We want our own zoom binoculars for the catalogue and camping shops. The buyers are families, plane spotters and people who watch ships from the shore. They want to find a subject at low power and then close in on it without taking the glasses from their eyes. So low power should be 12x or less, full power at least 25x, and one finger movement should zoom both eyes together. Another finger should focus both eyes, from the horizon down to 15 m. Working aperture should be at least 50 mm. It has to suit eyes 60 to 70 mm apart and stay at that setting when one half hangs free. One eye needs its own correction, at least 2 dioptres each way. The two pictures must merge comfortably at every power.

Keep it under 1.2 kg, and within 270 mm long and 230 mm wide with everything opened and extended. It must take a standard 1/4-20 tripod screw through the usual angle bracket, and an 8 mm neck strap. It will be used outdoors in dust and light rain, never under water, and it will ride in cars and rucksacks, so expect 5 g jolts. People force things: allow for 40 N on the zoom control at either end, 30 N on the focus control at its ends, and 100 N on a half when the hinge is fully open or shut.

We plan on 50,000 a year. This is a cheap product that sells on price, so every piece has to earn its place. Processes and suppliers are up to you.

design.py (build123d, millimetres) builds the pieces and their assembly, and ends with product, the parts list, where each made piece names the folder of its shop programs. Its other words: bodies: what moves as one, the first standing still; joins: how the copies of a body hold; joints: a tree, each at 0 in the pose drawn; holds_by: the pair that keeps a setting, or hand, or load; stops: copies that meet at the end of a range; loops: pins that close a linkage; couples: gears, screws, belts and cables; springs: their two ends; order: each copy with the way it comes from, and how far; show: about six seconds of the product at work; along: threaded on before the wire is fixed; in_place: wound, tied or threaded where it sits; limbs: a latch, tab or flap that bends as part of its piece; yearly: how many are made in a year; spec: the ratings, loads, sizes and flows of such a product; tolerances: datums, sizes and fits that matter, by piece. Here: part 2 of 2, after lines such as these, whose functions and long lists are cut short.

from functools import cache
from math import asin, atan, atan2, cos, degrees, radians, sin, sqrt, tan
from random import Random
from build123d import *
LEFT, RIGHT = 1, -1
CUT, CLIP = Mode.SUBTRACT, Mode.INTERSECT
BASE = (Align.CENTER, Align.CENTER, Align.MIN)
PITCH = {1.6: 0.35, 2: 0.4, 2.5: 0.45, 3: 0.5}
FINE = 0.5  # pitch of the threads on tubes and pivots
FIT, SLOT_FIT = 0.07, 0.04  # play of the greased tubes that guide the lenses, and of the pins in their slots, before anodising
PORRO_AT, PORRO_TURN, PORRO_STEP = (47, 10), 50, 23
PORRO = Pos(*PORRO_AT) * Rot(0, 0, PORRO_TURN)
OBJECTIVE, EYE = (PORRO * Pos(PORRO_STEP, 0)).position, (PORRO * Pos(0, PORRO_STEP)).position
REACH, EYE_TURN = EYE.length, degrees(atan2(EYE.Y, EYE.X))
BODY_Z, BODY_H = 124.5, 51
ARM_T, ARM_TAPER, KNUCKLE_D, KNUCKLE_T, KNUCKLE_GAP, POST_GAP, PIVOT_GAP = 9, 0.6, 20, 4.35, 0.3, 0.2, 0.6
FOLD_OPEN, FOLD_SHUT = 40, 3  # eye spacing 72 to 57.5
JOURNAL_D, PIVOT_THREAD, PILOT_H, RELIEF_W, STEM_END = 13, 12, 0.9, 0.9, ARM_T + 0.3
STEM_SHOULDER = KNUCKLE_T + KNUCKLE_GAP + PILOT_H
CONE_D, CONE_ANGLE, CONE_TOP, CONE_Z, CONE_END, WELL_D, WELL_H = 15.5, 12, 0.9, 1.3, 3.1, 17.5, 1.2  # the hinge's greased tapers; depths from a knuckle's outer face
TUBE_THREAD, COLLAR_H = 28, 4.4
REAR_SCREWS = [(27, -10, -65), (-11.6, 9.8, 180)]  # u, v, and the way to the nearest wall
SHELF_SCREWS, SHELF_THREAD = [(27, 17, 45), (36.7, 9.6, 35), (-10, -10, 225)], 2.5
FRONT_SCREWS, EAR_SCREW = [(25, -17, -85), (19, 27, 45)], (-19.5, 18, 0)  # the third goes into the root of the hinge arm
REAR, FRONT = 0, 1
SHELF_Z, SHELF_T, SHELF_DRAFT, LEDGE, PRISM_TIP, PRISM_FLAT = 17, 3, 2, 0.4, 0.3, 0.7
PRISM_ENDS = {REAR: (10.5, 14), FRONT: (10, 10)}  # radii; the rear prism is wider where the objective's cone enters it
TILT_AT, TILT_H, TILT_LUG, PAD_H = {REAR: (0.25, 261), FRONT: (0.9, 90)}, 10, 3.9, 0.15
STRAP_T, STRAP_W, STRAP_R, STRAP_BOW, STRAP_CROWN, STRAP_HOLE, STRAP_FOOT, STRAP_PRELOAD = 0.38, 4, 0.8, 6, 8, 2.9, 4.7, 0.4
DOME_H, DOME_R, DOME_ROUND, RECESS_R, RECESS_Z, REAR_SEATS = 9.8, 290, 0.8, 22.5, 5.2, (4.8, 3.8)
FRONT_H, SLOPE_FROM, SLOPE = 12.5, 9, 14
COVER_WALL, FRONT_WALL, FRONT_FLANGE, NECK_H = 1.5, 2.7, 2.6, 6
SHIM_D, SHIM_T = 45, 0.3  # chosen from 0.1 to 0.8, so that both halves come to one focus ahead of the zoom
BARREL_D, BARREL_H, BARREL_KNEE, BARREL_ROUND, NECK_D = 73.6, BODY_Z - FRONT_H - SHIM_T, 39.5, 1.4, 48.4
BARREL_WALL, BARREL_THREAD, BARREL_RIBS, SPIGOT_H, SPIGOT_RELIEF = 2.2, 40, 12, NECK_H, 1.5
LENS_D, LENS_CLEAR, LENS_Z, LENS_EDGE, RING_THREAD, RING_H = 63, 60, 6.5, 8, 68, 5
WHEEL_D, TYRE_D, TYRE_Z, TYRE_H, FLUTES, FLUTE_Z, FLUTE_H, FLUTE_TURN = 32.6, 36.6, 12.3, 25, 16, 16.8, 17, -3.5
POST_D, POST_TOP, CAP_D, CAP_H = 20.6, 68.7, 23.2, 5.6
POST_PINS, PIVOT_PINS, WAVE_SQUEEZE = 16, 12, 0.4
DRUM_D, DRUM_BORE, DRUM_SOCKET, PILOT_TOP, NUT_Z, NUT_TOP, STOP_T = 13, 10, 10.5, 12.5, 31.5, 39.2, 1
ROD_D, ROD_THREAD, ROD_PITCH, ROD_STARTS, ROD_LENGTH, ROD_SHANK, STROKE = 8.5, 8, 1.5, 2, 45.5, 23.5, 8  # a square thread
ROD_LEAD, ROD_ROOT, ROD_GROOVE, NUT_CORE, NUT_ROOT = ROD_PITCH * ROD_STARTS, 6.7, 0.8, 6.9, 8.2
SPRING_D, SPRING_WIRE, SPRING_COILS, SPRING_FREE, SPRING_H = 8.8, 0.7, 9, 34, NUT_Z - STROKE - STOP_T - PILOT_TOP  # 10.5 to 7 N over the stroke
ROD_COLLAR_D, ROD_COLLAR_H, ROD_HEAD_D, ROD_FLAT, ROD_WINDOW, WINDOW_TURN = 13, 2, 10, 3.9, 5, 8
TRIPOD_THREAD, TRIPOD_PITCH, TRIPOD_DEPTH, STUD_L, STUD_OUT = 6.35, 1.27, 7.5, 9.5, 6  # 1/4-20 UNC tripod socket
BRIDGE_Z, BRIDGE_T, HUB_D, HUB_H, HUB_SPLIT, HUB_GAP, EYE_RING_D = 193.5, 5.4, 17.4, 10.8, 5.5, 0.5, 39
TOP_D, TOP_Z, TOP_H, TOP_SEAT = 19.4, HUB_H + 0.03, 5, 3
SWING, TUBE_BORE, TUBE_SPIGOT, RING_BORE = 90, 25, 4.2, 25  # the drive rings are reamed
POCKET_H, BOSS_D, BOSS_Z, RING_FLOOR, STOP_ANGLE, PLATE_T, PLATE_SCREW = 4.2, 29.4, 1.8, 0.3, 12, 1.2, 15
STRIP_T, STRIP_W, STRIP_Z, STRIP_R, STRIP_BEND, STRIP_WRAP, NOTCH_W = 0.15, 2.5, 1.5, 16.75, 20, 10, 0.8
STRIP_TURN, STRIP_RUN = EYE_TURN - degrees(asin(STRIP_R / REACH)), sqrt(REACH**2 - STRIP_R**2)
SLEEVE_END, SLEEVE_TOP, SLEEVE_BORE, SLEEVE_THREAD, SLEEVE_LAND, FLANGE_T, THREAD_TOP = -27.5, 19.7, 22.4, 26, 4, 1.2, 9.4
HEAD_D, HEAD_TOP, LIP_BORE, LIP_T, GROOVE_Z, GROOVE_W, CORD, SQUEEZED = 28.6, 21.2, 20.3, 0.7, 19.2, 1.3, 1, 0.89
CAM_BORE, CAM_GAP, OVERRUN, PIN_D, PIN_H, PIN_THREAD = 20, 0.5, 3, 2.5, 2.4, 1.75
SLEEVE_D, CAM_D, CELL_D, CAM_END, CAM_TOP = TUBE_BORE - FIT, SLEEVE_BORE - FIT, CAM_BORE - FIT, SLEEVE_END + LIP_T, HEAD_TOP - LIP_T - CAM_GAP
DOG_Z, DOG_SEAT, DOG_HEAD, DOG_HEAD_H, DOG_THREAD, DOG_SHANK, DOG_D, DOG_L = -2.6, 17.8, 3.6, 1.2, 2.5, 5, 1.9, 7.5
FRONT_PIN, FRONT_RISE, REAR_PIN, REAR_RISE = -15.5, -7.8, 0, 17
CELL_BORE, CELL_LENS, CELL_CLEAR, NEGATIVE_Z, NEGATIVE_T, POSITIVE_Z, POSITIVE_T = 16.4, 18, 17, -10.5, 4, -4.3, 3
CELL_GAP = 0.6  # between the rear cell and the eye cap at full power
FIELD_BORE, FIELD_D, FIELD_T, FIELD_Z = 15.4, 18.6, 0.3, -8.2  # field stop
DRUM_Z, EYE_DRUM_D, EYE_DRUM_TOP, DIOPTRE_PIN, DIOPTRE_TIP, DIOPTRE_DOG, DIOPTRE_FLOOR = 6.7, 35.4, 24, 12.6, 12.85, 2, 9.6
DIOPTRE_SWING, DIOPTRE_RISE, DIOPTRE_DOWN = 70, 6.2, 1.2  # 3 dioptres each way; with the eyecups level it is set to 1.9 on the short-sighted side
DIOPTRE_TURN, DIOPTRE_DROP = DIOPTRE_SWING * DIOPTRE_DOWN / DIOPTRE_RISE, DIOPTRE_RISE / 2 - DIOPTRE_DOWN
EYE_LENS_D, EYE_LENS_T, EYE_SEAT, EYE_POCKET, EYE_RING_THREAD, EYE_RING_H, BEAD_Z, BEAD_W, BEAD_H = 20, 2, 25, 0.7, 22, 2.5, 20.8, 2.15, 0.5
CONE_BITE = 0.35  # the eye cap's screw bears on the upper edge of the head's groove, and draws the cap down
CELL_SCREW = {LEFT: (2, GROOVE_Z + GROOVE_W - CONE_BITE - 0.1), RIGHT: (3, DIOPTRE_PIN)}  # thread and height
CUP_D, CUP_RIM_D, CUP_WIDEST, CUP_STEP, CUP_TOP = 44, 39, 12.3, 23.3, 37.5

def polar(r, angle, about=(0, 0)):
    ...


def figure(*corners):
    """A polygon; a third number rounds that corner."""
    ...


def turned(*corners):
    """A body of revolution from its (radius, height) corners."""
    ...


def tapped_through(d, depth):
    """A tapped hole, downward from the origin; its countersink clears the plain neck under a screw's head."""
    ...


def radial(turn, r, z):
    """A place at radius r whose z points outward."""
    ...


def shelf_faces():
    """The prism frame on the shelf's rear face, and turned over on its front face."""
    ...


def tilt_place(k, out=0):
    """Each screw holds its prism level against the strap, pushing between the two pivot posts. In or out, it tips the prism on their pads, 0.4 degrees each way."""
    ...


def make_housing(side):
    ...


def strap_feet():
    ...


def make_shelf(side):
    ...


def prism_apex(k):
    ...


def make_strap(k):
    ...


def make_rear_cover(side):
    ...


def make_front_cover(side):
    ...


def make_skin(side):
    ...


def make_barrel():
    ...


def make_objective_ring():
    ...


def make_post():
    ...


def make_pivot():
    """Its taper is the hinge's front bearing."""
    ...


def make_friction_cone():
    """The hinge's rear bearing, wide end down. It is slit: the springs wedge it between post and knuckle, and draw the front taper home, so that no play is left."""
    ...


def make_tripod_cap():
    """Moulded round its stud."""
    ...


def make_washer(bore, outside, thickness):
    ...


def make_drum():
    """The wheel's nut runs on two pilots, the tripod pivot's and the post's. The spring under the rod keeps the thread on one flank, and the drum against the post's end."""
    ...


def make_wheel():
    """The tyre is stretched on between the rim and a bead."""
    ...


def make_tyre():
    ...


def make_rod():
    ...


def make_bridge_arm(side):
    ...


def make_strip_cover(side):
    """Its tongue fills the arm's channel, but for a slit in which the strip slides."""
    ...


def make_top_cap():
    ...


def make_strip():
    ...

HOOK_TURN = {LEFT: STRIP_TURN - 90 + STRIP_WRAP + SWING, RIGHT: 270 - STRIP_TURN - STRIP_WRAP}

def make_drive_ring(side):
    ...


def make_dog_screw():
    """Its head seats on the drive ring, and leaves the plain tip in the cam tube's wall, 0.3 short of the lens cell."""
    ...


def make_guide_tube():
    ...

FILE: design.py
def sleeve_slots():
    """Outlines in y and z: the followers' two straight slots, and the window in which the dog screw runs clear."""
    with BuildSketch() as straight:
        for pin, rise in ((FRONT_PIN, FRONT_RISE), (REAR_PIN, REAR_RISE)):
            with Locations((0, pin + rise / 2)):
                SlotOverall(abs(rise) + PIN_D + 1, PIN_D + SLOT_FIT, rotation=90)
    with BuildSketch() as window:
        with Locations((0, DOG_Z)):
            SlotOverall(SLEEVE_D * sin(radians(SWING / 2 + OVERRUN) + asin(DOG_D / SLEEVE_D)), DOG_D + 0.7)
    return straight.sketch, window.sketch

def sleeve_profiles():
    """From the flange to the front end, from the rear end to the flange, and the recess between the two lands that bear the cam tube."""
    r, thread, flange, bore, low, high = SLEEVE_D / 2, SLEEVE_THREAD / 2, BOSS_D / 2 - 0.2, SLEEVE_BORE / 2, CAM_END + SLEEVE_LAND, SLEEVE_TOP - SLEEVE_LAND
    front = [(flange, BOSS_Z - FLANGE_T), (r, BOSS_Z - FLANGE_T), (r, SLEEVE_END + 0.3), (r - 0.3, SLEEVE_END)]
    rear = [(r, SLEEVE_TOP), (r, THREAD_TOP + 0.5), (thread, THREAD_TOP), (thread, BOSS_Z), (flange, BOSS_Z)]
    return front, rear, [(bore, high), (bore + 0.1, high - 1), (bore + 0.1, low + 1), (bore, low)]


def make_sleeve():
    """The lip in its front end is the cam tube's thrust face."""
    (straight, window), (front, rear, recess), bore, lip = sleeve_slots(), sleeve_profiles(), SLEEVE_BORE / 2, LIP_BORE / 2
    with BuildPart() as sleeve:
        add(turned(*rear, *front, (lip, SLEEVE_END), (lip, CAM_END), (bore, CAM_END), *recess[::-1], (bore, SLEEVE_TOP)))
        extrude(Plane.YZ * straight, BOSS_D, dir=(-1, 0, 0), mode=CUT)
        extrude(Plane.YZ * window, BOSS_D, dir=(1, 0, 0), mode=CUT)
    return sleeve.part


def helical_slot(pin, rise, d=PIN_D, swing=SWING, inner=CAM_BORE / 2, outer=CAM_D / 2, overrun=OVERRUN):
    """A helical slot as a three-axis mill cuts it from one side: each flank meets the pin at the wall's inner or outer face"""
    lead, r, flank = rise / radians(swing), (d + SLOT_FIT) / 2, []
    for step in range(-4, 5):
        wall, turn = inner if step * rise >= 0 else outer, step / 4 * radians(swing / 2 + overrun)
        slope = atan(lead / wall)
        flank.append(Vector(-wall * sin(turn - r * sin(slope) / wall), lead * turn + r * cos(slope)))
    edges = []
    for points in (flank, [-p for p in flank]):
        chord = -points[0] - points[8]
        crown = points[8] + chord / 2 + Vector(chord.Y, -chord.X) / 2
        edges += [Edge.make_three_point_arc(*p) for p in (*[points[k : k + 3] for k in range(0, 8, 2)], (points[8], crown, -points[0]))]
    return Pos(0, pin + rise / 2) * Face(Wire(edges))


def dioptre_slot():
    return helical_slot(DIOPTRE_PIN - DIOPTRE_DOWN, DIOPTRE_RISE, DIOPTRE_DOG, DIOPTRE_SWING, DIOPTRE_TIP + 0.2, HEAD_D / 2, 0.5)


def head_bore():
    thread, core, bore, ceiling = SLEEVE_THREAD / 2, SLEEVE_THREAD / 2 - 0.27, TUBE_BORE / 2, HEAD_TOP - LIP_T
    return [(thread, BRIDGE_T), (thread, THREAD_TOP + 0.3), (core, THREAD_TOP + 0.3), (core, THREAD_TOP + 1.3), (bore, THREAD_TOP + 1.3), (bore, ceiling), (LIP_BORE / 2, ceiling), (LIP_BORE / 2, HEAD_TOP)]


def make_head():
    """It clamps the sleeve to its arm, covers the sleeve's slot, and presses the cam spring down. The dioptre slot lies over the sleeve's closed side."""
    r, floor = HEAD_D / 2 - 0.03, HEAD_D / 2 - SQUEEZED
    with BuildPart() as head:
        add(turned(*head_bore(), (r, HEAD_TOP), (r, GROOVE_Z + GROOVE_W), (floor, GROOVE_Z + GROOVE_W), (floor, GROOVE_Z), (r, GROOVE_Z), (r, BRIDGE_T)))
        extrude(Plane.YZ.offset(-DIOPTRE_FLOOR) * dioptre_slot(), HEAD_D, dir=(-1, 0, 0), mode=CUT)
    return head.part


def make_cam_tube():
    with BuildPart() as cam:
        with Locations((0, 0, CAM_END)):
            add(make_washer(CAM_BORE, CAM_D, CAM_TOP - CAM_END))
        for slot in (helical_slot(FRONT_PIN, FRONT_RISE), helical_slot(REAR_PIN, REAR_RISE)):
            extrude(Plane.YZ * slot, CAM_BORE, dir=(-1, 0, 0), mode=CUT)
        with Locations(radial(0, 0, DOG_Z)):
            Cylinder((DOG_D + 0.05) / 2, CAM_BORE, align=BASE, mode=CUT)
    return cam.part


def cell_bore(front):
    """From the mouth to the far end. Each cell is as long as its travel allows, so that its follower doesn't cock it."""
    seat, clear, bore, step = CELL_LENS / 2 + 0.03, CELL_CLEAR / 2, CELL_BORE / 2, FIELD_D / 2 + 0.03
    if front:
        shoulder = NEGATIVE_Z - NEGATIVE_T / 2
        return [(seat, NEGATIVE_Z + NEGATIVE_T / 2), (seat, shoulder), (bore, shoulder), (bore, SLEEVE_END - FRONT_RISE)]
    shoulder = POSITIVE_Z + POSITIVE_T / 2
    return [(step, FIELD_Z), (step, FIELD_Z + FIELD_T), (seat, FIELD_Z + FIELD_T), (seat, shoulder), (clear, shoulder), (bore, shoulder + 1.5), (bore, HEAD_TOP - CELL_GAP - REAR_RISE)]


def make_cell(front):
    """The lens is cemented against a shoulder in the end that faces the other cell."""
    r, bore = CELL_D / 2, cell_bore(front)
    with BuildPart() as cell:
        add(turned(*bore, (r, bore[-1][1]), (r, bore[0][1])))
        add(radial(0, r, FRONT_PIN if front else REAR_PIN) * tapped_through(1.6, 3), mode=CUT)
    return cell.part


def make_follower():
    with BuildPart() as follower:
        add(turned((0, -PIN_THREAD), (0.8, -PIN_THREAD), (0.8, -0.35), (0.69, -0.35), (0.69, 0), (PIN_D / 2, 0), (PIN_D / 2, PIN_H, 0.2), (0, PIN_H)))
        with Locations((0, 0, PIN_H)):
            Box(PIN_D, 0.4, 1.2, mode=CUT)
    return follower.part


def eye_cell_levels(side):
    """The ceiling of the bore, and the lens seat. The left cap sits on its head; the right drum has room to go down."""
    return (HEAD_TOP, EYE_SEAT) if side == LEFT else (HEAD_TOP + DIOPTRE_DOWN, EYE_SEAT - DIOPTRE_DROP)


def make_eye_cell(side):
    r, bore, lens, ring = EYE_DRUM_D / 2, HEAD_D / 2, EYE_LENS_D / 2, EYE_RING_THREAD / 2
    (ceiling, seat), (screw, screw_z) = eye_cell_levels(side), CELL_SCREW[side]
    rim, top = seat + EYE_LENS_T - 0.2, seat + EYE_LENS_T + EYE_RING_H
    groove = [(r, BEAD_Z), (r - BEAD_H, BEAD_Z), (r - BEAD_H, BEAD_Z + BEAD_W), (r, BEAD_Z + BEAD_W)]  # for the eyecup's bead
    with BuildPart() as cell:
        add(turned((bore, DRUM_Z + 1), (bore + 0.35, DRUM_Z), (r, DRUM_Z), *groove, (r, EYE_DRUM_TOP - 0.6), (r - 0.6, EYE_DRUM_TOP), (ring + 1.5, EYE_DRUM_TOP), (ring + 1.5, top), (ring, top), (ring, rim), (ring - 0.25, rim),
                   (ring - 0.25, seat + EYE_POCKET), (lens + 0.05, seat + EYE_POCKET), (lens + 0.05, seat), (lens - 1, seat), (lens - 1, ceiling), (bore, ceiling)))
        with Locations(radial(0, 0, screw_z)):
            Cylinder(screw / 2, EYE_DRUM_D, align=BASE, mode=CUT)
    return cell.part


def make_eye_ring():
    with BuildPart() as ring:
        add(make_washer(EYE_LENS_D - 2, EYE_RING_THREAD, EYE_RING_H))
        with Locations((0, 0, EYE_RING_H)):
            Box(EYE_RING_THREAD, 1.6, 1.2, mode=CUT)
    return ring.part


def make_eyecup():
    r, rim, bore = CUP_D / 2, CUP_RIM_D / 2, EYE_DRUM_D / 2 - 0.5
    bead = [(bore, BEAD_Z + BEAD_W), (bore - BEAD_H, BEAD_Z + BEAD_W - BEAD_H), (bore - BEAD_H, BEAD_Z + BEAD_H), (bore, BEAD_Z)]
    with BuildPart() as cup:
        add(turned((bore, DRUM_Z), (r - 1.6, DRUM_Z, 1), (r, CUP_WIDEST), (r - 0.2, CUP_STEP, 0.6), (rim, CUP_STEP + 2.2), (rim - 0.1, CUP_TOP, 0.7), (rim - 1.9, CUP_TOP, 0.7), (rim - 2.5, EYE_DRUM_TOP), (bore, EYE_DRUM_TOP), *bead))
    return cup.part


# ---------------------------------------------------------------- bought parts


def make_lens(d, clear, edge, front, rear):
    """It stands on its flat rim; front and rear are the rises of its faces."""
    with BuildPart() as lens:
        with BuildSketch(Plane.XZ):
            with BuildLine():
                Polyline((clear / 2, 0), (d / 2, 0), (d / 2, edge), (clear / 2, edge))
                TangentArc((0, -front), (clear / 2, 0), tangent=(1, 0))
                TangentArc((0, edge + rear), (clear / 2, edge), tangent=(1, 0))
                Line((0, -front), (0, edge + rear))
            make_face()
        revolve(axis=Axis.Z)
    return lens.part


def make_wave_spring(bore, outside, gap, nested=1):
    return Pos(0, 0, -WAVE_SQUEEZE / 2) * make_washer(bore, outside, (gap + WAVE_SQUEEZE) / nested)


def make_stud():
    with BuildPart() as stud:
        Cylinder(TRIPOD_THREAD / 2, STUD_L, align=BASE)
    return stud.part


def make_o_ring(bore):
    with BuildPart() as ring:
        Torus((bore + CORD) / 2, CORD / 2)
    return ring.part


def make_prism(k):
    (first, second), half, apex = PRISM_ENDS[k], PORRO_STEP / 2, prism_apex(k)
    flank = 90 + degrees(asin((second - first) / PORRO_STEP))
    with BuildPart() as prism:
        with BuildSketch():
            add(figure(polar(first, -flank, (-half, 0)), polar(second, -flank, (half, 0)), polar(second, flank, (half, 0)), polar(first, flank, (-half, 0))))
            for x, r in ((-half, first), (half, second)):
                with Locations((x, 0)):
                    Circle(r)
        extrude(amount=apex)
        extrude(Plane.XZ * figure((-apex, 0), (apex, 0), (PRISM_FLAT, apex - PRISM_FLAT), (-PRISM_FLAT, apex - PRISM_FLAT)), apex, both=True, mode=CLIP)
    return prism.part


@cache
def make_screw(d, length, head=2):
    """Pan head with a cross recess."""
    r, high = head * d / 2, 0.8 * d
    with BuildPart() as screw:
        add(turned((0, -length), (d / 2, -length), (d / 2, 0), (r, 0), (r, high, 0.4 * d), (0, high)))
        with Locations((0, 0, high)), PolarLocations(0, 2, angular_range=180):
            Box(d, 0.25 * d, d, mode=CUT)
    return screw.part


@cache
def make_set_screw(d, length, point=0.76):
    with BuildPart() as screw:
        add(turned((0, -length), (point * d / 2, -length), (d / 2, (1 - point) * d / 2 - length), (d / 2, 0), (0, 0)))
        with BuildSketch():
            RegularPolygon(0.28 * d, 6)
        extrude(amount=-0.7 * d, mode=CUT)
    return screw.part

def make_dog_point_screw(d, length, dog, point):
    r, tip = d / 2, dog / 2
    with BuildPart() as screw:
        add(turned((0, -length), (tip - 0.2, -length), (tip, 0.2 - length), (tip, point - length), (r, point - length), (r, 0), (0, 0)))
        Box(d, 0.4, 2, mode=CUT)
    return screw.part


# ---------------------------------------------------------------- assembly

SIDES = (LEFT, RIGHT)
BODY, BRIDGE, FLIP = Pos(0, 0, BODY_Z), Pos(0, 0, BRIDGE_Z), Rot(180, 0, 0)


def on(side, place):
    """A place on the left half, or its mirror image on the right."""
    plane = Plane(place)
    origin, x, z = (Vector(side * v.X, v.Y, v.Z) for v in (plane.origin, plane.x_dir, plane.z_dir))
    return Location(Plane(origin, x, z))


def eye(side, turn=0, z=0):
    return Pos(side * EYE.X, EYE.Y, BRIDGE_Z + z) * Rot(0, 0, turn)


def barrel_at(side, z=0):
    return Pos(side * OBJECTIVE.X, OBJECTIVE.Y, z)


def ring_at(side):
    return eye(side, HOOK_TURN[side] - 180)


def slots_at(side):
    return eye(side, HOOK_TURN[side] - SWING / 2)


def drum_at(side):
    return slots_at(side) * Rot(0, 0, 90 if side == LEFT else 180 - DIOPTRE_SWING / 2 + DIOPTRE_TURN)


if __name__ == "__main__":
    prisms, straps = ([make(k) for k in PRISM_ENDS] for make in (make_prism, make_strap))
    barrel, objective_ring, dog_screw = make_barrel(), make_objective_ring(), make_dog_screw()
    guide_tube, sleeve, head, cam_tube, follower = make_guide_tube(), make_sleeve(), make_head(), make_cam_tube(), make_follower()
    front_cell, rear_cell, eye_ring, eyecup = make_cell(True), make_cell(False), make_eye_ring(), make_eyecup()
    objective = make_lens(LENS_D, LENS_CLEAR, LENS_EDGE, 3.2, 1.1)
    negative, positive = make_lens(CELL_LENS, CELL_BORE, NEGATIVE_T, -1, -1), make_lens(CELL_LENS, CELL_CLEAR, POSITIVE_T, 1.3, 1.3)
    eye_lens = make_lens(EYE_LENS_D, EYE_LENS_D - 2, EYE_LENS_T, 1, 1)
    seats = [[on(side, BODY * face * Pos(PORRO_STEP / 2, 0)) for side in SIDES] for face in shelf_faces()]
    plates = [on(side, BRIDGE * Rot(0, 0, EYE_TURN)) for side in SIDES]
    rod_end, hinge_gap = BRIDGE * Pos(0, 0, -ROD_LENGTH) * FLIP, CONE_TOP + POST_GAP
    assembly = Compound(children=[
        BODY * make_housing(LEFT),  # Left housing-1
        BODY * make_housing(RIGHT),  # Right housing-1
        BODY * make_shelf(LEFT),  # Left prism shelf-1
        BODY * make_shelf(RIGHT),  # Right prism shelf-1
        *[place * Pos(0, 0, PAD_H) * prisms[REAR] for place in seats[REAR]],  # Rear prism
        *[place * Pos(0, 0, PAD_H) * prisms[FRONT] for place in seats[FRONT]],  # Front prism
        *[place * straps[REAR] for place in seats[REAR]],  # Rear prism strap
        *[place * straps[FRONT] for place in seats[FRONT]],  # Front prism strap
        *[on(side, BODY * foot * Pos(0, 0, STRAP_T)) * make_screw(1.6, 3) for side in SIDES for foot in strap_feet()],  # Strap screw
        *[on(side, BODY * tilt_place(k, 4)) * make_set_screw(2, 4) for side in SIDES for k in PRISM_ENDS],  # Tilt screw
        *[on(side, BODY * PORRO * Pos(u, v, SHELF_Z) * FLIP) * make_screw(SHELF_THREAD, 8) for side in SIDES for u, v, _ in SHELF_SCREWS],  # Shelf screw
        BODY * Pos(0, 0, BODY_H) * make_rear_cover(LEFT),  # Left rear cover-1
        BODY * Pos(0, 0, BODY_H) * make_rear_cover(RIGHT),  # Right rear cover-1
        *[on(side, BODY * PORRO * Pos(u, v, BODY_H + z)) * make_screw(1.6, 8) for side in SIDES for (u, v, _), z in zip(REAR_SCREWS, REAR_SEATS)],  # Rear cover screw
        BODY * make_front_cover(LEFT),  # Left front cover-1
        BODY * make_front_cover(RIGHT),  # Right front cover-1
        *[on(side, BODY * PORRO * Pos(u, v, -FRONT_FLANGE) * FLIP) * make_screw(2, 8) for side in SIDES for u, v, _ in [*FRONT_SCREWS, EAR_SCREW]],  # Front cover screw
        BODY * make_skin(LEFT),  # Left grip skin-1
        BODY * make_skin(RIGHT),  # Right grip skin-1
        *[barrel_at(side) * barrel for side in SIDES],  # Barrel
        *[barrel_at(side, BARREL_H) * make_washer(BARREL_THREAD + 0.2, SHIM_D, SHIM_T) for side in SIDES],  # Barrel shim
        *[barrel_at(side, LENS_Z) * objective for side in SIDES],  # Objective
        *[barrel_at(side, LENS_Z - RING_H) * objective_ring for side in SIDES],  # Objective ring
        BODY * Pos(0, 0, BODY_H + POST_GAP) * make_post(),  # Centre post-1
        BODY * make_pivot(),  # Tripod pivot-1
        BODY * Pos(0, 0, -PIVOT_GAP - CAP_H) * make_tripod_cap(),  # Tripod cap-1
        BODY * Pos(0, 0, STUD_OUT - PIVOT_GAP - STUD_L) * make_stud(),  # Cap stud-1
        BODY * Pos(0, 0, BODY_H) * FLIP * make_friction_cone(),  # Friction cone-1
        *[BODY * Pos(0, 0, BODY_H - CONE_TOP + k * (hinge_gap + WAVE_SQUEEZE) / 2) * make_wave_spring(JOURNAL_D + 0.2, WELL_D - 0.3, hinge_gap, 2) for k in range(2)],  # Hinge spring
        BODY * Pos(0, 0, PILOT_TOP) * make_washer(SPRING_D - 2 * SPRING_WIRE, SPRING_D, SPRING_H),  # Focus spring-1
        BODY * Rot(0, 0, WINDOW_TURN) * make_drum(),  # Focus drum-1
        BODY * make_wheel(),  # Focus wheel-1
        BODY * Rot(0, 0, FLUTE_TURN) * make_tyre(),  # Wheel tyre-1
        BRIDGE * Rot(0, 0, WINDOW_TURN) * make_rod(),  # Focus rod-1
        rod_end * make_washer(3.2, 9, STOP_T),  # Stop washer-1
        rod_end * Pos(0, 0, STOP_T) * make_screw(3, 6, 1.85),  # Stop screw-1
        BRIDGE * Rot(0, 0, EYE_TURN) * make_bridge_arm(LEFT),  # Left bridge arm-1
        BRIDGE * Rot(0, 0, -EYE_TURN) * make_bridge_arm(RIGHT),  # Right bridge arm-1
        BRIDGE * Pos(0, 0, HUB_SPLIT) * make_wave_spring(ROD_HEAD_D + 0.2, HUB_D - 0.4, HUB_GAP),  # Bridge spring-1
        BRIDGE * Pos(0, 0, TOP_Z) * make_top_cap(),  # Top cap-1
        BRIDGE * Pos(0, 0, TOP_Z + TOP_SEAT) * make_screw(2, 8),  # Top screw-1
        BRIDGE * Pos(0, 0, STRIP_Z) * make_strip(),  # Link strip-1
        BRIDGE * Rot(0, 0, EYE_TURN) * make_strip_cover(LEFT),  # Left strip cover-1
        BRIDGE * Rot(0, 0, -EYE_TURN) * make_strip_cover(RIGHT),  # Right strip cover-1
        *[place * Pos(PLATE_SCREW, 0) * FLIP * make_screw(1.4, 4, 1.9) for place in plates],  # Strip cover screw
        *[eye(side, 0, BODY_Z + BODY_H - BRIDGE_Z) * guide_tube for side in SIDES],  # Guide tube
        *[slots_at(side) * Rot(0, 0, 180) * sleeve for side in SIDES],  # Guide sleeve
        *[slots_at(side) * head for side in SIDES],  # Eyepiece head
        *[ring_at(side) * cam_tube for side in SIDES],  # Cam tube
        *[eye(side, 0, CAM_TOP) * make_wave_spring(LIP_BORE + 0.1, TUBE_BORE - 0.4, CAM_GAP) for side in SIDES],  # Cam spring
        ring_at(LEFT) * make_drive_ring(LEFT),  # Drive ring-1
        ring_at(RIGHT) * make_drive_ring(RIGHT),  # Zoom lever ring-1
        *[ring_at(side) * radial(0, DOG_SEAT, DOG_Z) * dog_screw for side in SIDES],  # Dog screw
        *[slots_at(side) * front_cell for side in SIDES],  # Front cell
        *[slots_at(side) * rear_cell for side in SIDES],  # Rear cell
        *[slots_at(side) * radial(0, CELL_D / 2, z) * follower for side in SIDES for z in (FRONT_PIN, REAR_PIN)],  # Follower
        *[eye(side, 0, NEGATIVE_Z - NEGATIVE_T / 2) * negative for side in SIDES],  # Negative lens
        *[eye(side, 0, POSITIVE_Z - POSITIVE_T / 2) * positive for side in SIDES],  # Positive lens
        *[eye(side, 0, FIELD_Z) * make_washer(FIELD_BORE, FIELD_D, FIELD_T) for side in SIDES],  # Field stop
        drum_at(LEFT) * make_eye_cell(LEFT),  # Eye cap-1
        drum_at(RIGHT) * make_eye_cell(RIGHT),  # Dioptre drum-1
        drum_at(LEFT) * radial(0, HEAD_D / 2 - 0.03 - CONE_BITE + 3, CELL_SCREW[LEFT][1]) * make_set_screw(2, 3, 0.1),  # Eye cap screw-1
        drum_at(RIGHT) * radial(0, DIOPTRE_TIP + 5, DIOPTRE_PIN) * make_dog_point_screw(3, 5, DIOPTRE_DOG, 1.5),  # Dioptre screw-1
        eye(RIGHT, 0, GROOVE_Z + GROOVE_W / 2) * make_o_ring(HEAD_D - 2 * SQUEEZED),  # Dioptre O-ring-1
        *[eye(side, 0, eye_cell_levels(side)[1]) * eye_lens for side in SIDES],  # Eye lens
        *[eye(side, 0, eye_cell_levels(side)[1] + EYE_LENS_T) * eye_ring for side in SIDES],  # Eye lens ring
        *[eye(side) * eyecup for side in SIDES],  # Eyecup
    ])

MATT, GLOSS, RUBBER, GREY, SATIN = "#343436 plastic", "#1b1b1e plastic", "#38383a rubber", "#47474d paint", "#343436 paint"
ANODISED, DIE_CAST, ALUMINIUM, BRASS, BRONZE = "#1b1b1e anodised", "aluminium A380", "aluminium 6061-T6", "brass C360", "phosphor bronze"
STRIP_STEEL, SCREW_STEEL, FILLED = "stainless spring steel 301", "cold-heading steel C10C", "PBT-GF30"
UP, DOWN, HAND = [0, 0, 1], [0, 0, -1], {LEFT: "Left", RIGHT: "Right"}


def made(name, material, finish, *threads, **more):
    return {name: {"folder": name.lower().replace(" ", "_"), "material": material, "finish": finish, **({"threads": list(threads)} if threads else {}), **more}}


def thread(male, d, pitch, low, high, at=(0, 0)):
    return {"male": male, "d": d, "pitch": pitch, "from": [*at, low], "to": [*at, high]}


def eye_ring_thread(side):
    lens_top = eye_cell_levels(side)[1] + EYE_LENS_T
    return thread(False, EYE_RING_THREAD, FINE, lens_top - 0.2, lens_top + EYE_RING_H)


def glass(name, grams):
    return {"bought": name, "material": "glass", "finish": "clear", "grams": grams}


def black(name):
    return {"bought": name, "finish": "blackened steel"}


def wave(name):
    return {"bought": name, "material": STRIP_STEEL, "finish": "stainless steel", "flexible": True}


def copies(side, *names):
    """One half's copies; a name with a count has so many in each half."""
    counted = [name if isinstance(name, tuple) else (name, 1) for name in names]
    return [f"{name}-{k + 1 + count * (side == RIGHT)}" for name, count in counted for k in range(count)]


def own(side, *names):
    return [f"{HAND[side]} {name}-1" for name in names]


def put(names, way, travel):
    return {"put": [names] if isinstance(names, str) else names, "from": list(way), "travel": travel}


def outward(place):
    return Plane(place).z_dir


def half_copies(side):
    return own(side, "housing", "prism shelf", "rear cover", "front cover", "grip skin") + copies(
        side, "Rear prism", "Front prism", "Rear prism strap", "Front prism strap", ("Strap screw", 4), ("Tilt screw", 2), ("Shelf screw", 3),
        ("Rear cover screw", 2), ("Front cover screw", 3), "Barrel", "Barrel shim", "Objective", "Objective ring", "Guide tube")


def half_steps(side):
    prisms, straps = copies(side, "Rear prism", "Front prism"), copies(side, "Rear prism strap", "Front prism strap")
    screws, tilts = copies(side, ("Strap screw", 4)), copies(side, ("Tilt screw", 2))
    cluster = [{"put": own(side, "prism shelf")}]
    for k, way in ((REAR, UP), (FRONT, DOWN)):
        cluster += [put(prisms[k], way, 10), put(straps[k], way, 25), put(screws[2 * k : 2 * k + 2], way, 25), put(tilts[k], outward(on(side, tilt_place(k))), 10)]
    return [
        {"put": own(side, "housing")}, {"group": f"{HAND[side]} prisms", "steps": cluster}, put(f"@{HAND[side]} prisms", DOWN, 50), put(copies(side, ("Shelf screw", 3)), DOWN, 30),
        put(copies(side, "Guide tube"), UP, 10), put(own(side, "rear cover"), UP, 15), put(copies(side, ("Rear cover screw", 2)), UP, 12),
        put(own(side, "front cover"), DOWN, 10), put(copies(side, ("Front cover screw", 3)), DOWN, 20),
    ]


def barrel_steps(side):
    steps = [{"put": copies(side, "Barrel")}, put(copies(side, "Objective"), DOWN, 30), put(copies(side, "Objective ring"), DOWN, 20), put(copies(side, "Barrel shim"), UP, 10)]
    return [{"group": f"{HAND[side]} objective", "steps": steps}, put(f"@{HAND[side]} objective", DOWN, 10)]


def eyepiece_steps(side):
    front = [{"put": copies(side, "Front cell")}, put(copies(side, "Negative lens"), UP, 8)]
    rear = [{"put": copies(side, "Rear cell")}, put(copies(side, "Positive lens"), DOWN, 10), put(copies(side, "Field stop"), DOWN, 5)]
    return [{"put": copies(side, "Guide sleeve")}, put(copies(side, "Cam tube"), UP, 50),
            {"group": f"{HAND[side]} front group", "steps": front}, put(f"@{HAND[side]} front group", DOWN, 35),
            {"group": f"{HAND[side]} rear group", "steps": rear}, put(f"@{HAND[side]} rear group", UP, 30),
            put(copies(side, ("Follower", 2)), outward(slots_at(side) * radial(0, 0, 0)), 10),
            put(own(side, "bridge arm"), UP, 25), put(copies(side, "Cam spring"), UP, 5), put(copies(side, "Eyepiece head"), UP, 20)]


def bridge_steps():
    # Rod, strip covers and rings stand on a jig, and the strip's hooks are cemented in the open; then each arm with its zoom unit is lowered over them.
    steps = [{"put": ["Focus rod-1"]}, {"put": ["Link strip-1"], "in_place": "threaded"}, *[put(own(side, "strip cover"), (*polar(1, 90 + side * STRIP_TURN), 0), 10) for side in SIDES],
             put(["Drive ring-1", "Zoom lever ring-1"], DOWN, 10),
             {"group": "Left zoom", "steps": eyepiece_steps(LEFT)}, put("@Left zoom", UP, 45), put("Bridge spring-1", UP, 10),
             {"group": "Right zoom", "steps": eyepiece_steps(RIGHT)}, put("@Right zoom", UP, 45), put("Top cap-1", UP, 5), put("Top screw-1", UP, 12), put("Dioptre O-ring-1", UP, 5)]
    for side, cell, screw in ((LEFT, "Eye cap-1", "Eye cap screw-1"), (RIGHT, "Dioptre drum-1", "Dioptre screw-1")):
        steps += [put(copies(side, "Strip cover screw"), DOWN, 8), put(copies(side, "Dog screw"), outward(ring_at(side) * radial(0, 0, 0)), 10),
                  put(cell, UP, 16), put(screw, outward(drum_at(side) * radial(0, 0, 0)), 6), put(copies(side, "Eye lens"), UP, 8), put(copies(side, "Eye lens ring"), UP, 5)]
    return steps


def cell_joints(side, on_body):
    return [{"name": f"{HAND[side].lower()} {cell}", "type": "slide", "on": on_body, "moves": f"{HAND[side].lower()} {cell}", "at": list(eye(side, 0, pin).position), "axis": UP, "range": sorted((0, rise))}
            for cell, pin, rise in (("front cell", FRONT_PIN, FRONT_RISE), ("rear cell", REAR_PIN, REAR_RISE))]


def cell_couples(side, drive):
    return [{"follows": f"{HAND[side].lower()} {cell}", "drive": drive, "ratio": rise / SWING, "between": [pin, *copies(side, "Cam tube")]}
            for cell, rise, pin in zip(("front cell", "rear cell"), (FRONT_RISE, REAR_RISE), copies(side, ("Follower", 2)))]


product = {
    "name": "Porro prism zoom binocular 10-30 x 60",
    "yearly": 50000,
    "pieces": {
        **made("Left housing", DIE_CAST, GREY, thread(False, TUBE_THREAD, FINE, BODY_H - COLLAR_H, BODY_H, (EYE.X, EYE.Y)), thread(False, PIVOT_THREAD, FINE, STEM_SHOULDER, ARM_T), thread(False, PIVOT_THREAD, FINE, BODY_H - ARM_T, BODY_H - STEM_SHOULDER)),
        **made("Right housing", DIE_CAST, GREY, thread(False, TUBE_THREAD, FINE, BODY_H - COLLAR_H, BODY_H, (-EYE.X, EYE.Y))),
        **made("Left prism shelf", DIE_CAST, "black paint"), **made("Right prism shelf", DIE_CAST, "black paint"),
        **made("Rear prism strap", BRONZE, "bronze", flexible=True), **made("Front prism strap", BRONZE, "bronze", flexible=True),
        **made("Left rear cover", "ABS", MATT), **made("Right rear cover", "ABS", MATT),
        **made("Left front cover", DIE_CAST, SATIN, thread(False, BARREL_THREAD, 1, -FRONT_H, NECK_H - FRONT_H, (OBJECTIVE.X, OBJECTIVE.Y))),
        **made("Right front cover", DIE_CAST, SATIN, thread(False, BARREL_THREAD, 1, -FRONT_H, NECK_H - FRONT_H, (-OBJECTIVE.X, OBJECTIVE.Y))),
        **made("Left grip skin", "rubber EPDM", RUBBER), **made("Right grip skin", "rubber EPDM", RUBBER),
        **made("Barrel", "ABS", MATT, thread(True, BARREL_THREAD, 1, BARREL_H + SPIGOT_RELIEF, BARREL_H + SPIGOT_H), thread(False, RING_THREAD, 1, LENS_Z - RING_H, LENS_Z)),
        **made("Barrel shim", "aluminium 3003-H14", ANODISED),
        **made("Objective ring", ALUMINIUM, ANODISED, thread(True, RING_THREAD, 1, 0, RING_H)),
        **made("Centre post", ALUMINIUM, ANODISED, thread(True, PIVOT_THREAD, FINE, -POST_GAP - STEM_END, -POST_GAP - STEM_SHOULDER - RELIEF_W)),

        **made("Tripod pivot", BRASS, "brass", thread(True, PIVOT_THREAD, FINE, STEM_SHOULDER + RELIEF_W, STEM_END), thread(False, TRIPOD_THREAD, TRIPOD_PITCH, -PIVOT_GAP, TRIPOD_DEPTH - PIVOT_GAP)),
        **made("Tripod cap", "ABS", MATT), **made("Friction cone", BRONZE, "bronze"), **made("Focus spring", "stainless steel 304", "stainless steel"),
        **made("Focus drum", BRONZE, "bronze"),
        **made("Focus wheel", "ABS", GLOSS), **made("Wheel tyre", "rubber EPDM", RUBBER),
        **made("Focus rod", BRASS, "brass"),
        **made("Left bridge arm", FILLED, GLOSS), **made("Right bridge arm", FILLED, GLOSS),
        **made("Top cap", "ABS", GLOSS), **made("Left strip cover", "ABS", GLOSS), **made("Right strip cover", "ABS", GLOSS),
        **made("Link strip", STRIP_STEEL, "stainless steel", flexible=True),
        **made("Guide tube", ALUMINIUM, ANODISED, thread(True, TUBE_THREAD, FINE, -TUBE_SPIGOT, -RELIEF_W)),
        **made("Guide sleeve", ALUMINIUM, ANODISED, thread(True, SLEEVE_THREAD, FINE, BRIDGE_T - 0.5, THREAD_TOP)),
        **made("Eyepiece head", ALUMINIUM, ANODISED, thread(False, SLEEVE_THREAD, FINE, BRIDGE_T, THREAD_TOP + 0.3)),
        **made("Cam tube", ALUMINIUM, ANODISED),
        **made("Drive ring", "PC-ABS", GLOSS), **made("Zoom lever ring", "PC-ABS", GLOSS),
        **made("Front cell", ALUMINIUM, ANODISED), **made("Rear cell", ALUMINIUM, ANODISED), **made("Field stop", "steel DC01", "blackened steel"),
        **made("Follower", SCREW_STEEL, "blackened steel", thread(True, 1.6, 0.35, -PIN_THREAD, -0.35)),
        **made("Dog screw", SCREW_STEEL, "blackened steel", thread(True, DOG_THREAD, PITCH[DOG_THREAD], -DOG_SHANK, -PITCH[DOG_THREAD])),
        **made("Eye cap", ALUMINIUM, ANODISED, eye_ring_thread(LEFT)), **made("Dioptre drum", ALUMINIUM, ANODISED, eye_ring_thread(RIGHT)),
        **made("Eye lens ring", ALUMINIUM, ANODISED, thread(True, EYE_RING_THREAD, FINE, 0, EYE_RING_H)),
        **made("Eyecup", "rubber EPDM", RUBBER),
        "Objective": glass("coated achromat 63 mm, f 247, back focus 242.3 +-1, in pairs matched to 0.2", 92),
        "Rear prism": glass("BK7 tapered Porro prism 47.5 x 28", 39), "Front prism": glass("BK7 Porro prism 43 x 20", 23),
        "Negative lens": glass("negative achromat 18 mm, f -24", 3), "Positive lens": glass("achromat 18 mm, f 19", 4), "Eye lens": glass("coated eye lens 20 mm, f 32", 3),
        "Hinge spring": wave("wave washer 13.2 x 17.2 x 0.38, 1.1 free, 100 N at 0.7"),
        "Bridge spring": wave("wave washer 10.2 x 17 x 0.2, 0.9 free, 50 N at 0.5"), "Cam spring": wave("wave washer 20.4 x 24.6 x 0.25, 0.9 free, 10 N at 0.5"),
        "Cap stud": {**black("threaded stud 1/4-20 UNC x 3/8"), "material": "steel C45", "threads": [thread(True, TRIPOD_THREAD, TRIPOD_PITCH, STUD_L - STUD_OUT, STUD_L)]},
        "Stop washer": {"bought": "DIN7349 M3 washer 3.2 x 9 x 1, 200 HV", "material": "steel C45", "finish": "zinc steel"},
        "Strap screw": black("ISO7045 M1.6x3"), "Shelf screw": black("ISO7045 M2.5x8"), "Rear cover screw": black("ISO7045 M1.6x8"), "Front cover screw": black("ISO7045 M2x8"),
        "Top screw": black("ISO7045 M2x8"), "Stop screw": black("ISO7045 M3x6"), "Strip cover screw": black("TAPPING 1.4x4"),
        "Tilt screw": black("ISO4026 M2x4"),
        "Dioptre screw": {**black("ISO7435 long dog point set screw M3 x 5"), "material": "steel C45", "threads": [thread(True, 3, PITCH[3], 0, -3.5)]},
        "Eye cap screw": {**black("ISO4027 cone point set screw M2 x 3"), "material": "steel C45", "threads": [thread(True, 2, PITCH[2], 0, -3)]},
        "Dioptre O-ring": {"bought": "ORING 27x1"},  # 70 Shore, greased
    },
    "bodies": {
        "left half": half_copies(LEFT),
        "right half": half_copies(RIGHT),
        "wheel": ["Focus drum-1", "Focus wheel-1", "Wheel tyre-1"],
        "bridge": ["Focus rod-1", "Stop washer-1", "Stop screw-1", "Left bridge arm-1", "Left strip cover-1", "Bridge spring-1", "Top cap-1", "Top screw-1", "Eye cap-1", "Eye cap screw-1",
                   "Link strip-1",  # it also slides 26 mm along its channel as the rings turn
                   *copies(LEFT, "Strip cover screw", "Guide sleeve", "Eyepiece head", "Cam spring", "Eye lens", "Eye lens ring", "Eyecup")],
        "right arm": ["Right bridge arm-1", "Right strip cover-1", "Dioptre O-ring-1", *copies(RIGHT, "Strip cover screw", "Guide sleeve", "Eyepiece head", "Cam spring")],
        "left cam": ["Drive ring-1", *copies(LEFT, "Cam tube", "Dog screw")],
        "right cam": ["Zoom lever ring-1", *copies(RIGHT, "Cam tube", "Dog screw")],
        "left front cell": ["Front cell-1", "Negative lens-1", "Follower-1"], "left rear cell": ["Rear cell-1", "Positive lens-1", "Field stop-1", "Follower-2"],
        "right front cell": ["Front cell-2", "Negative lens-2", "Follower-3"], "right rear cell": ["Rear cell-2", "Positive lens-2", "Field stop-2", "Follower-4"],
        "dioptre": ["Dioptre drum-1", "Dioptre screw-1", *copies(RIGHT, "Eye lens", "Eye lens ring", "Eyecup")],
    },
    "joins": [
        *[[*own(side, "grip skin", "housing"), "glue"] for side in SIDES],
        *[[*copies(side, lens, cell), "glue"] for side in SIDES for lens, cell in (("Negative lens", "Front cell"), ("Positive lens", "Rear cell"), ("Field stop", "Rear cell"), ("Objective", "Barrel"))],
        # The prisms are squared to each other on the open shelf and beaded with elastic cement: it keeps their lean, and lets the screws tip them later.
        *[[*copies(side, prism), *own(side, "prism shelf"), "glue"] for side in SIDES for prism in ("Rear prism", "Front prism")],
        # A jig sets each sleeve's distance from the hinge and the turn of its slots, so that the two powers agree; the head is tightened, and cement run in.
        *[[*copies(side, "Guide sleeve"), *own(side, "bridge arm"), "glue"] for side in SIDES], ["Focus rod-1", "Left bridge arm-1", "glue"],
        # Locked threads
        ["Centre post-1", "Left housing-1", "glue"], ["Tripod pivot-1", "Left housing-1", "glue"], ["Stop screw-1", "Focus rod-1", "glue"], ["Top screw-1", "Focus rod-1", "glue"],
        ["Dioptre screw-1", "Dioptre drum-1", "glue"], ["Eye cap screw-1", "Eye cap-1", "glue"], ["Dog screw-1", "Drive ring-1", "glue"], ["Dog screw-2", "Zoom lever ring-1", "glue"],
        *[[*copies(side, *pair), "glue"] for side in SIDES for pair in (("Objective ring", "Barrel"), ("Eyepiece head", "Guide sleeve"))],
        *[[*copies(side, "Barrel"), *own(side, "front cover"), "glue"] for side in SIDES],
        *[[*pair, "glue"] for side in SIDES for pair in zip(copies(side, ("Follower", 2)), copies(side, "Front cell", "Rear cell"))],
        *[[screw, *own(side, "prism shelf"), "glue"] for side in SIDES for screw in copies(side, ("Tilt screw", 2))],
        # Moulded on a knurl or thread, or stretched over a bead
        ["Tripod cap-1", "Cap stud-1", "overmould"], ["Focus wheel-1", "Focus drum-1", "overmould"], ["Wheel tyre-1", "Focus wheel-1", "press"],
        ["Eyecup-1", "Eye cap-1", "press"], ["Eyecup-2", "Dioptre drum-1", "press"],
    ],
    "joints": [
        {"name": "fold", "type": "hinge", "on": "left half", "moves": "right half", "at": [0, 0, BODY_Z], "axis": UP, "range": [-FOLD_SHUT, FOLD_OPEN], "holds_by": ["Friction cone-1", "Right housing-1"]},
        {"name": "wheel", "type": "hinge", "on": "left half", "moves": "wheel", "at": [0, 0, BODY_Z + NUT_Z], "axis": DOWN, "range": [0, 360 * STROKE / ROD_LEAD], "holds_by": ["Centre post-1", "Focus drum-1"]},
        {"name": "focus", "type": "slide", "on": "left half", "moves": "bridge", "at": [0, 0, BRIDGE_Z], "axis": UP, "range": [0, STROKE]},
        {"name": "right arm", "type": "hinge", "on": "bridge", "moves": "right arm", "at": [0, 0, BRIDGE_Z + HUB_SPLIT], "axis": UP, "range": [-FOLD_SHUT, FOLD_OPEN]},
        {"name": "zoom", "type": "hinge", "on": "right arm", "moves": "right cam", "at": list(eye(RIGHT).position), "axis": DOWN, "range": [0, SWING], "holds_by": ["Cam spring-2", "Cam tube-2"]},
        {"name": "left zoom", "type": "hinge", "on": "bridge", "moves": "left cam", "at": list(eye(LEFT).position), "axis": DOWN, "range": [0, SWING]},
        *cell_joints(LEFT, "bridge"), *cell_joints(RIGHT, "right arm"),
        {"name": "dioptre", "type": "screw", "on": "right arm", "moves": "dioptre", "at": list(eye(RIGHT, 0, DIOPTRE_PIN).position), "axis": UP, "pitch": DIOPTRE_RISE * 360 / DIOPTRE_SWING,
         "range": [-DIOPTRE_TURN, DIOPTRE_SWING - DIOPTRE_TURN], "holds_by": ["Dioptre O-ring-1", "Dioptre drum-1"]},
    ],
    "springs": [{"copy": "Focus spring-1", "from": ["left half", [0, 0, BODY_Z + PILOT_TOP]], "to": ["bridge", [0, 0, BODY_Z + PILOT_TOP + SPRING_H]]}],
    "limbs": [{"name": "strip bend", "of": "Link strip-1", "box": [[-60, -5, -1], [0, 40, 4]], "at": [0, 0, 0], "axis": UP, "range": [-FOLD_SHUT, FOLD_OPEN]}],
    "loops": [{"between": ["right arm", "strip bend"], "type": "slot", "at": [*polar(22, 180 - STRIP_TURN), BRIDGE_Z + STRIP_Z + STRIP_W / 2], "along": [*polar(1, 180 - STRIP_TURN), 0], "axis": UP}],
    "couples": [
        {"follows": "right arm", "drive": "fold", "ratio": 1, "between": ["Guide sleeve-2", "Guide tube-2"]},
        {"follows": "focus", "drive": "wheel", "ratio": ROD_LEAD / 360, "starts": ROD_STARTS, "between": ["Focus rod-1", "Focus drum-1"]},
        {"follows": "left zoom", "drive": "zoom", "ratio": 1, "between": ["Drive ring-1", "Zoom lever ring-1"], "belt": "Link strip-1"},
        # Each follower runs in a helical slot of the greased cam tube.
        *cell_couples(LEFT, "left zoom"), *cell_couples(RIGHT, "zoom"),
    ],
    "stops": [
        *[{"joint": "fold", "at": at, "between": ["Right housing-1", "Left housing-1"]} for at in (-FOLD_SHUT, FOLD_OPEN)],
        {"joint": "wheel", "at": 0, "between": ["Focus rod-1", "Centre post-1"]}, {"joint": "wheel", "at": 360 * STROKE / ROD_LEAD, "between": ["Stop washer-1", "Focus drum-1"]},
        *[{"joint": "zoom", "at": at, "between": ["Zoom lever ring-1", "Right bridge arm-1"]} for at in (0, SWING)],
        {"joint": "dioptre", "at": -DIOPTRE_TURN, "between": ["Dioptre drum-1", "Eyepiece head-2"]}, {"joint": "dioptre", "at": DIOPTRE_SWING - DIOPTRE_TURN, "between": ["Dioptre screw-1", "Eyepiece head-2"]},
    ],
    "order": [
        *half_steps(LEFT),
        {"group": "wheel", "steps": [{"put": ["Focus drum-1"]}, put("Focus wheel-1", UP, 35), put("Wheel tyre-1", DOWN, 30)]}, put("@wheel", [-1, 0, 0], 40),
        {"group": "right half", "steps": half_steps(RIGHT)}, put("@right half", [-1, 0, 0], 40),
        put("Friction cone-1", UP, 5), put("Hinge spring-1", UP, 5), put("Hinge spring-2", UP, 5), put("Centre post-1", UP, 15),
        {"group": "bridge", "steps": bridge_steps()}, put("@bridge", UP, 50),
        put("Stop washer-1", DOWN, 35), put("Stop screw-1", DOWN, 40), put("Focus spring-1", DOWN, 30), put("Tripod pivot-1", DOWN, 15),
        {"group": "cap", "steps": [{"put": ["Cap stud-1"]}, put("Tripod cap-1", DOWN, 6)]}, put("@cap", DOWN, 8),
        *barrel_steps(LEFT), *barrel_steps(RIGHT),
        # The shims are chosen at full power, and the images merged at the tilt screws; then each skin is spread open and wrapped round its housing
        *[{"put": own(side, "grip skin"), "in_place": "wound"} for side in SIDES], put(["Eyecup-1", "Eyecup-2"], UP, 20),
    ],
    "show": [
        {"move": {"fold": 30}, "seconds": 1}, {"move": {"wheel": 720}, "seconds": 1.5}, {"move": {"dioptre": 45}, "seconds": 0.7}, {"move": {"zoom": SWING}, "seconds": 1.2},
        {"move": {"zoom": 0, "wheel": 0, "dioptre": 0}, "seconds": 1.2}, {"move": {"fold": 0}, "seconds": 0.8},
    ],
    # The hinge's seats, front and rear, are placed from the deck: they set the drum's end float and the squeeze of the hinge springs.
    "tolerances": {f"{HAND[side]} housing": {"datums": [[side * PORRO_AT[0], 0, BODY_H], [d / 2, 0, BODY_H - depth + 0.4], [side * 41, 43.6, 24.5]],
                                             "features": [{"at": [d / 2 - 0.2, 0, z], "place": 0.05} for z in (depth, BODY_H - depth)]}
                   for side, d, depth in ((LEFT, JOURNAL_D, STEM_SHOULDER), (RIGHT, WELL_D, WELL_H))},
    "spec": {"size": [197, 83, 231], "grams": 1050, "mates": [["Tripod pivot-1", "1/4-20"]],
             "loads": [{"joint": "zoom", "newtons": 40}, {"joint": "wheel", "newton_metres": 0.55}, {"joint": "fold", "newtons": 100}]},
}
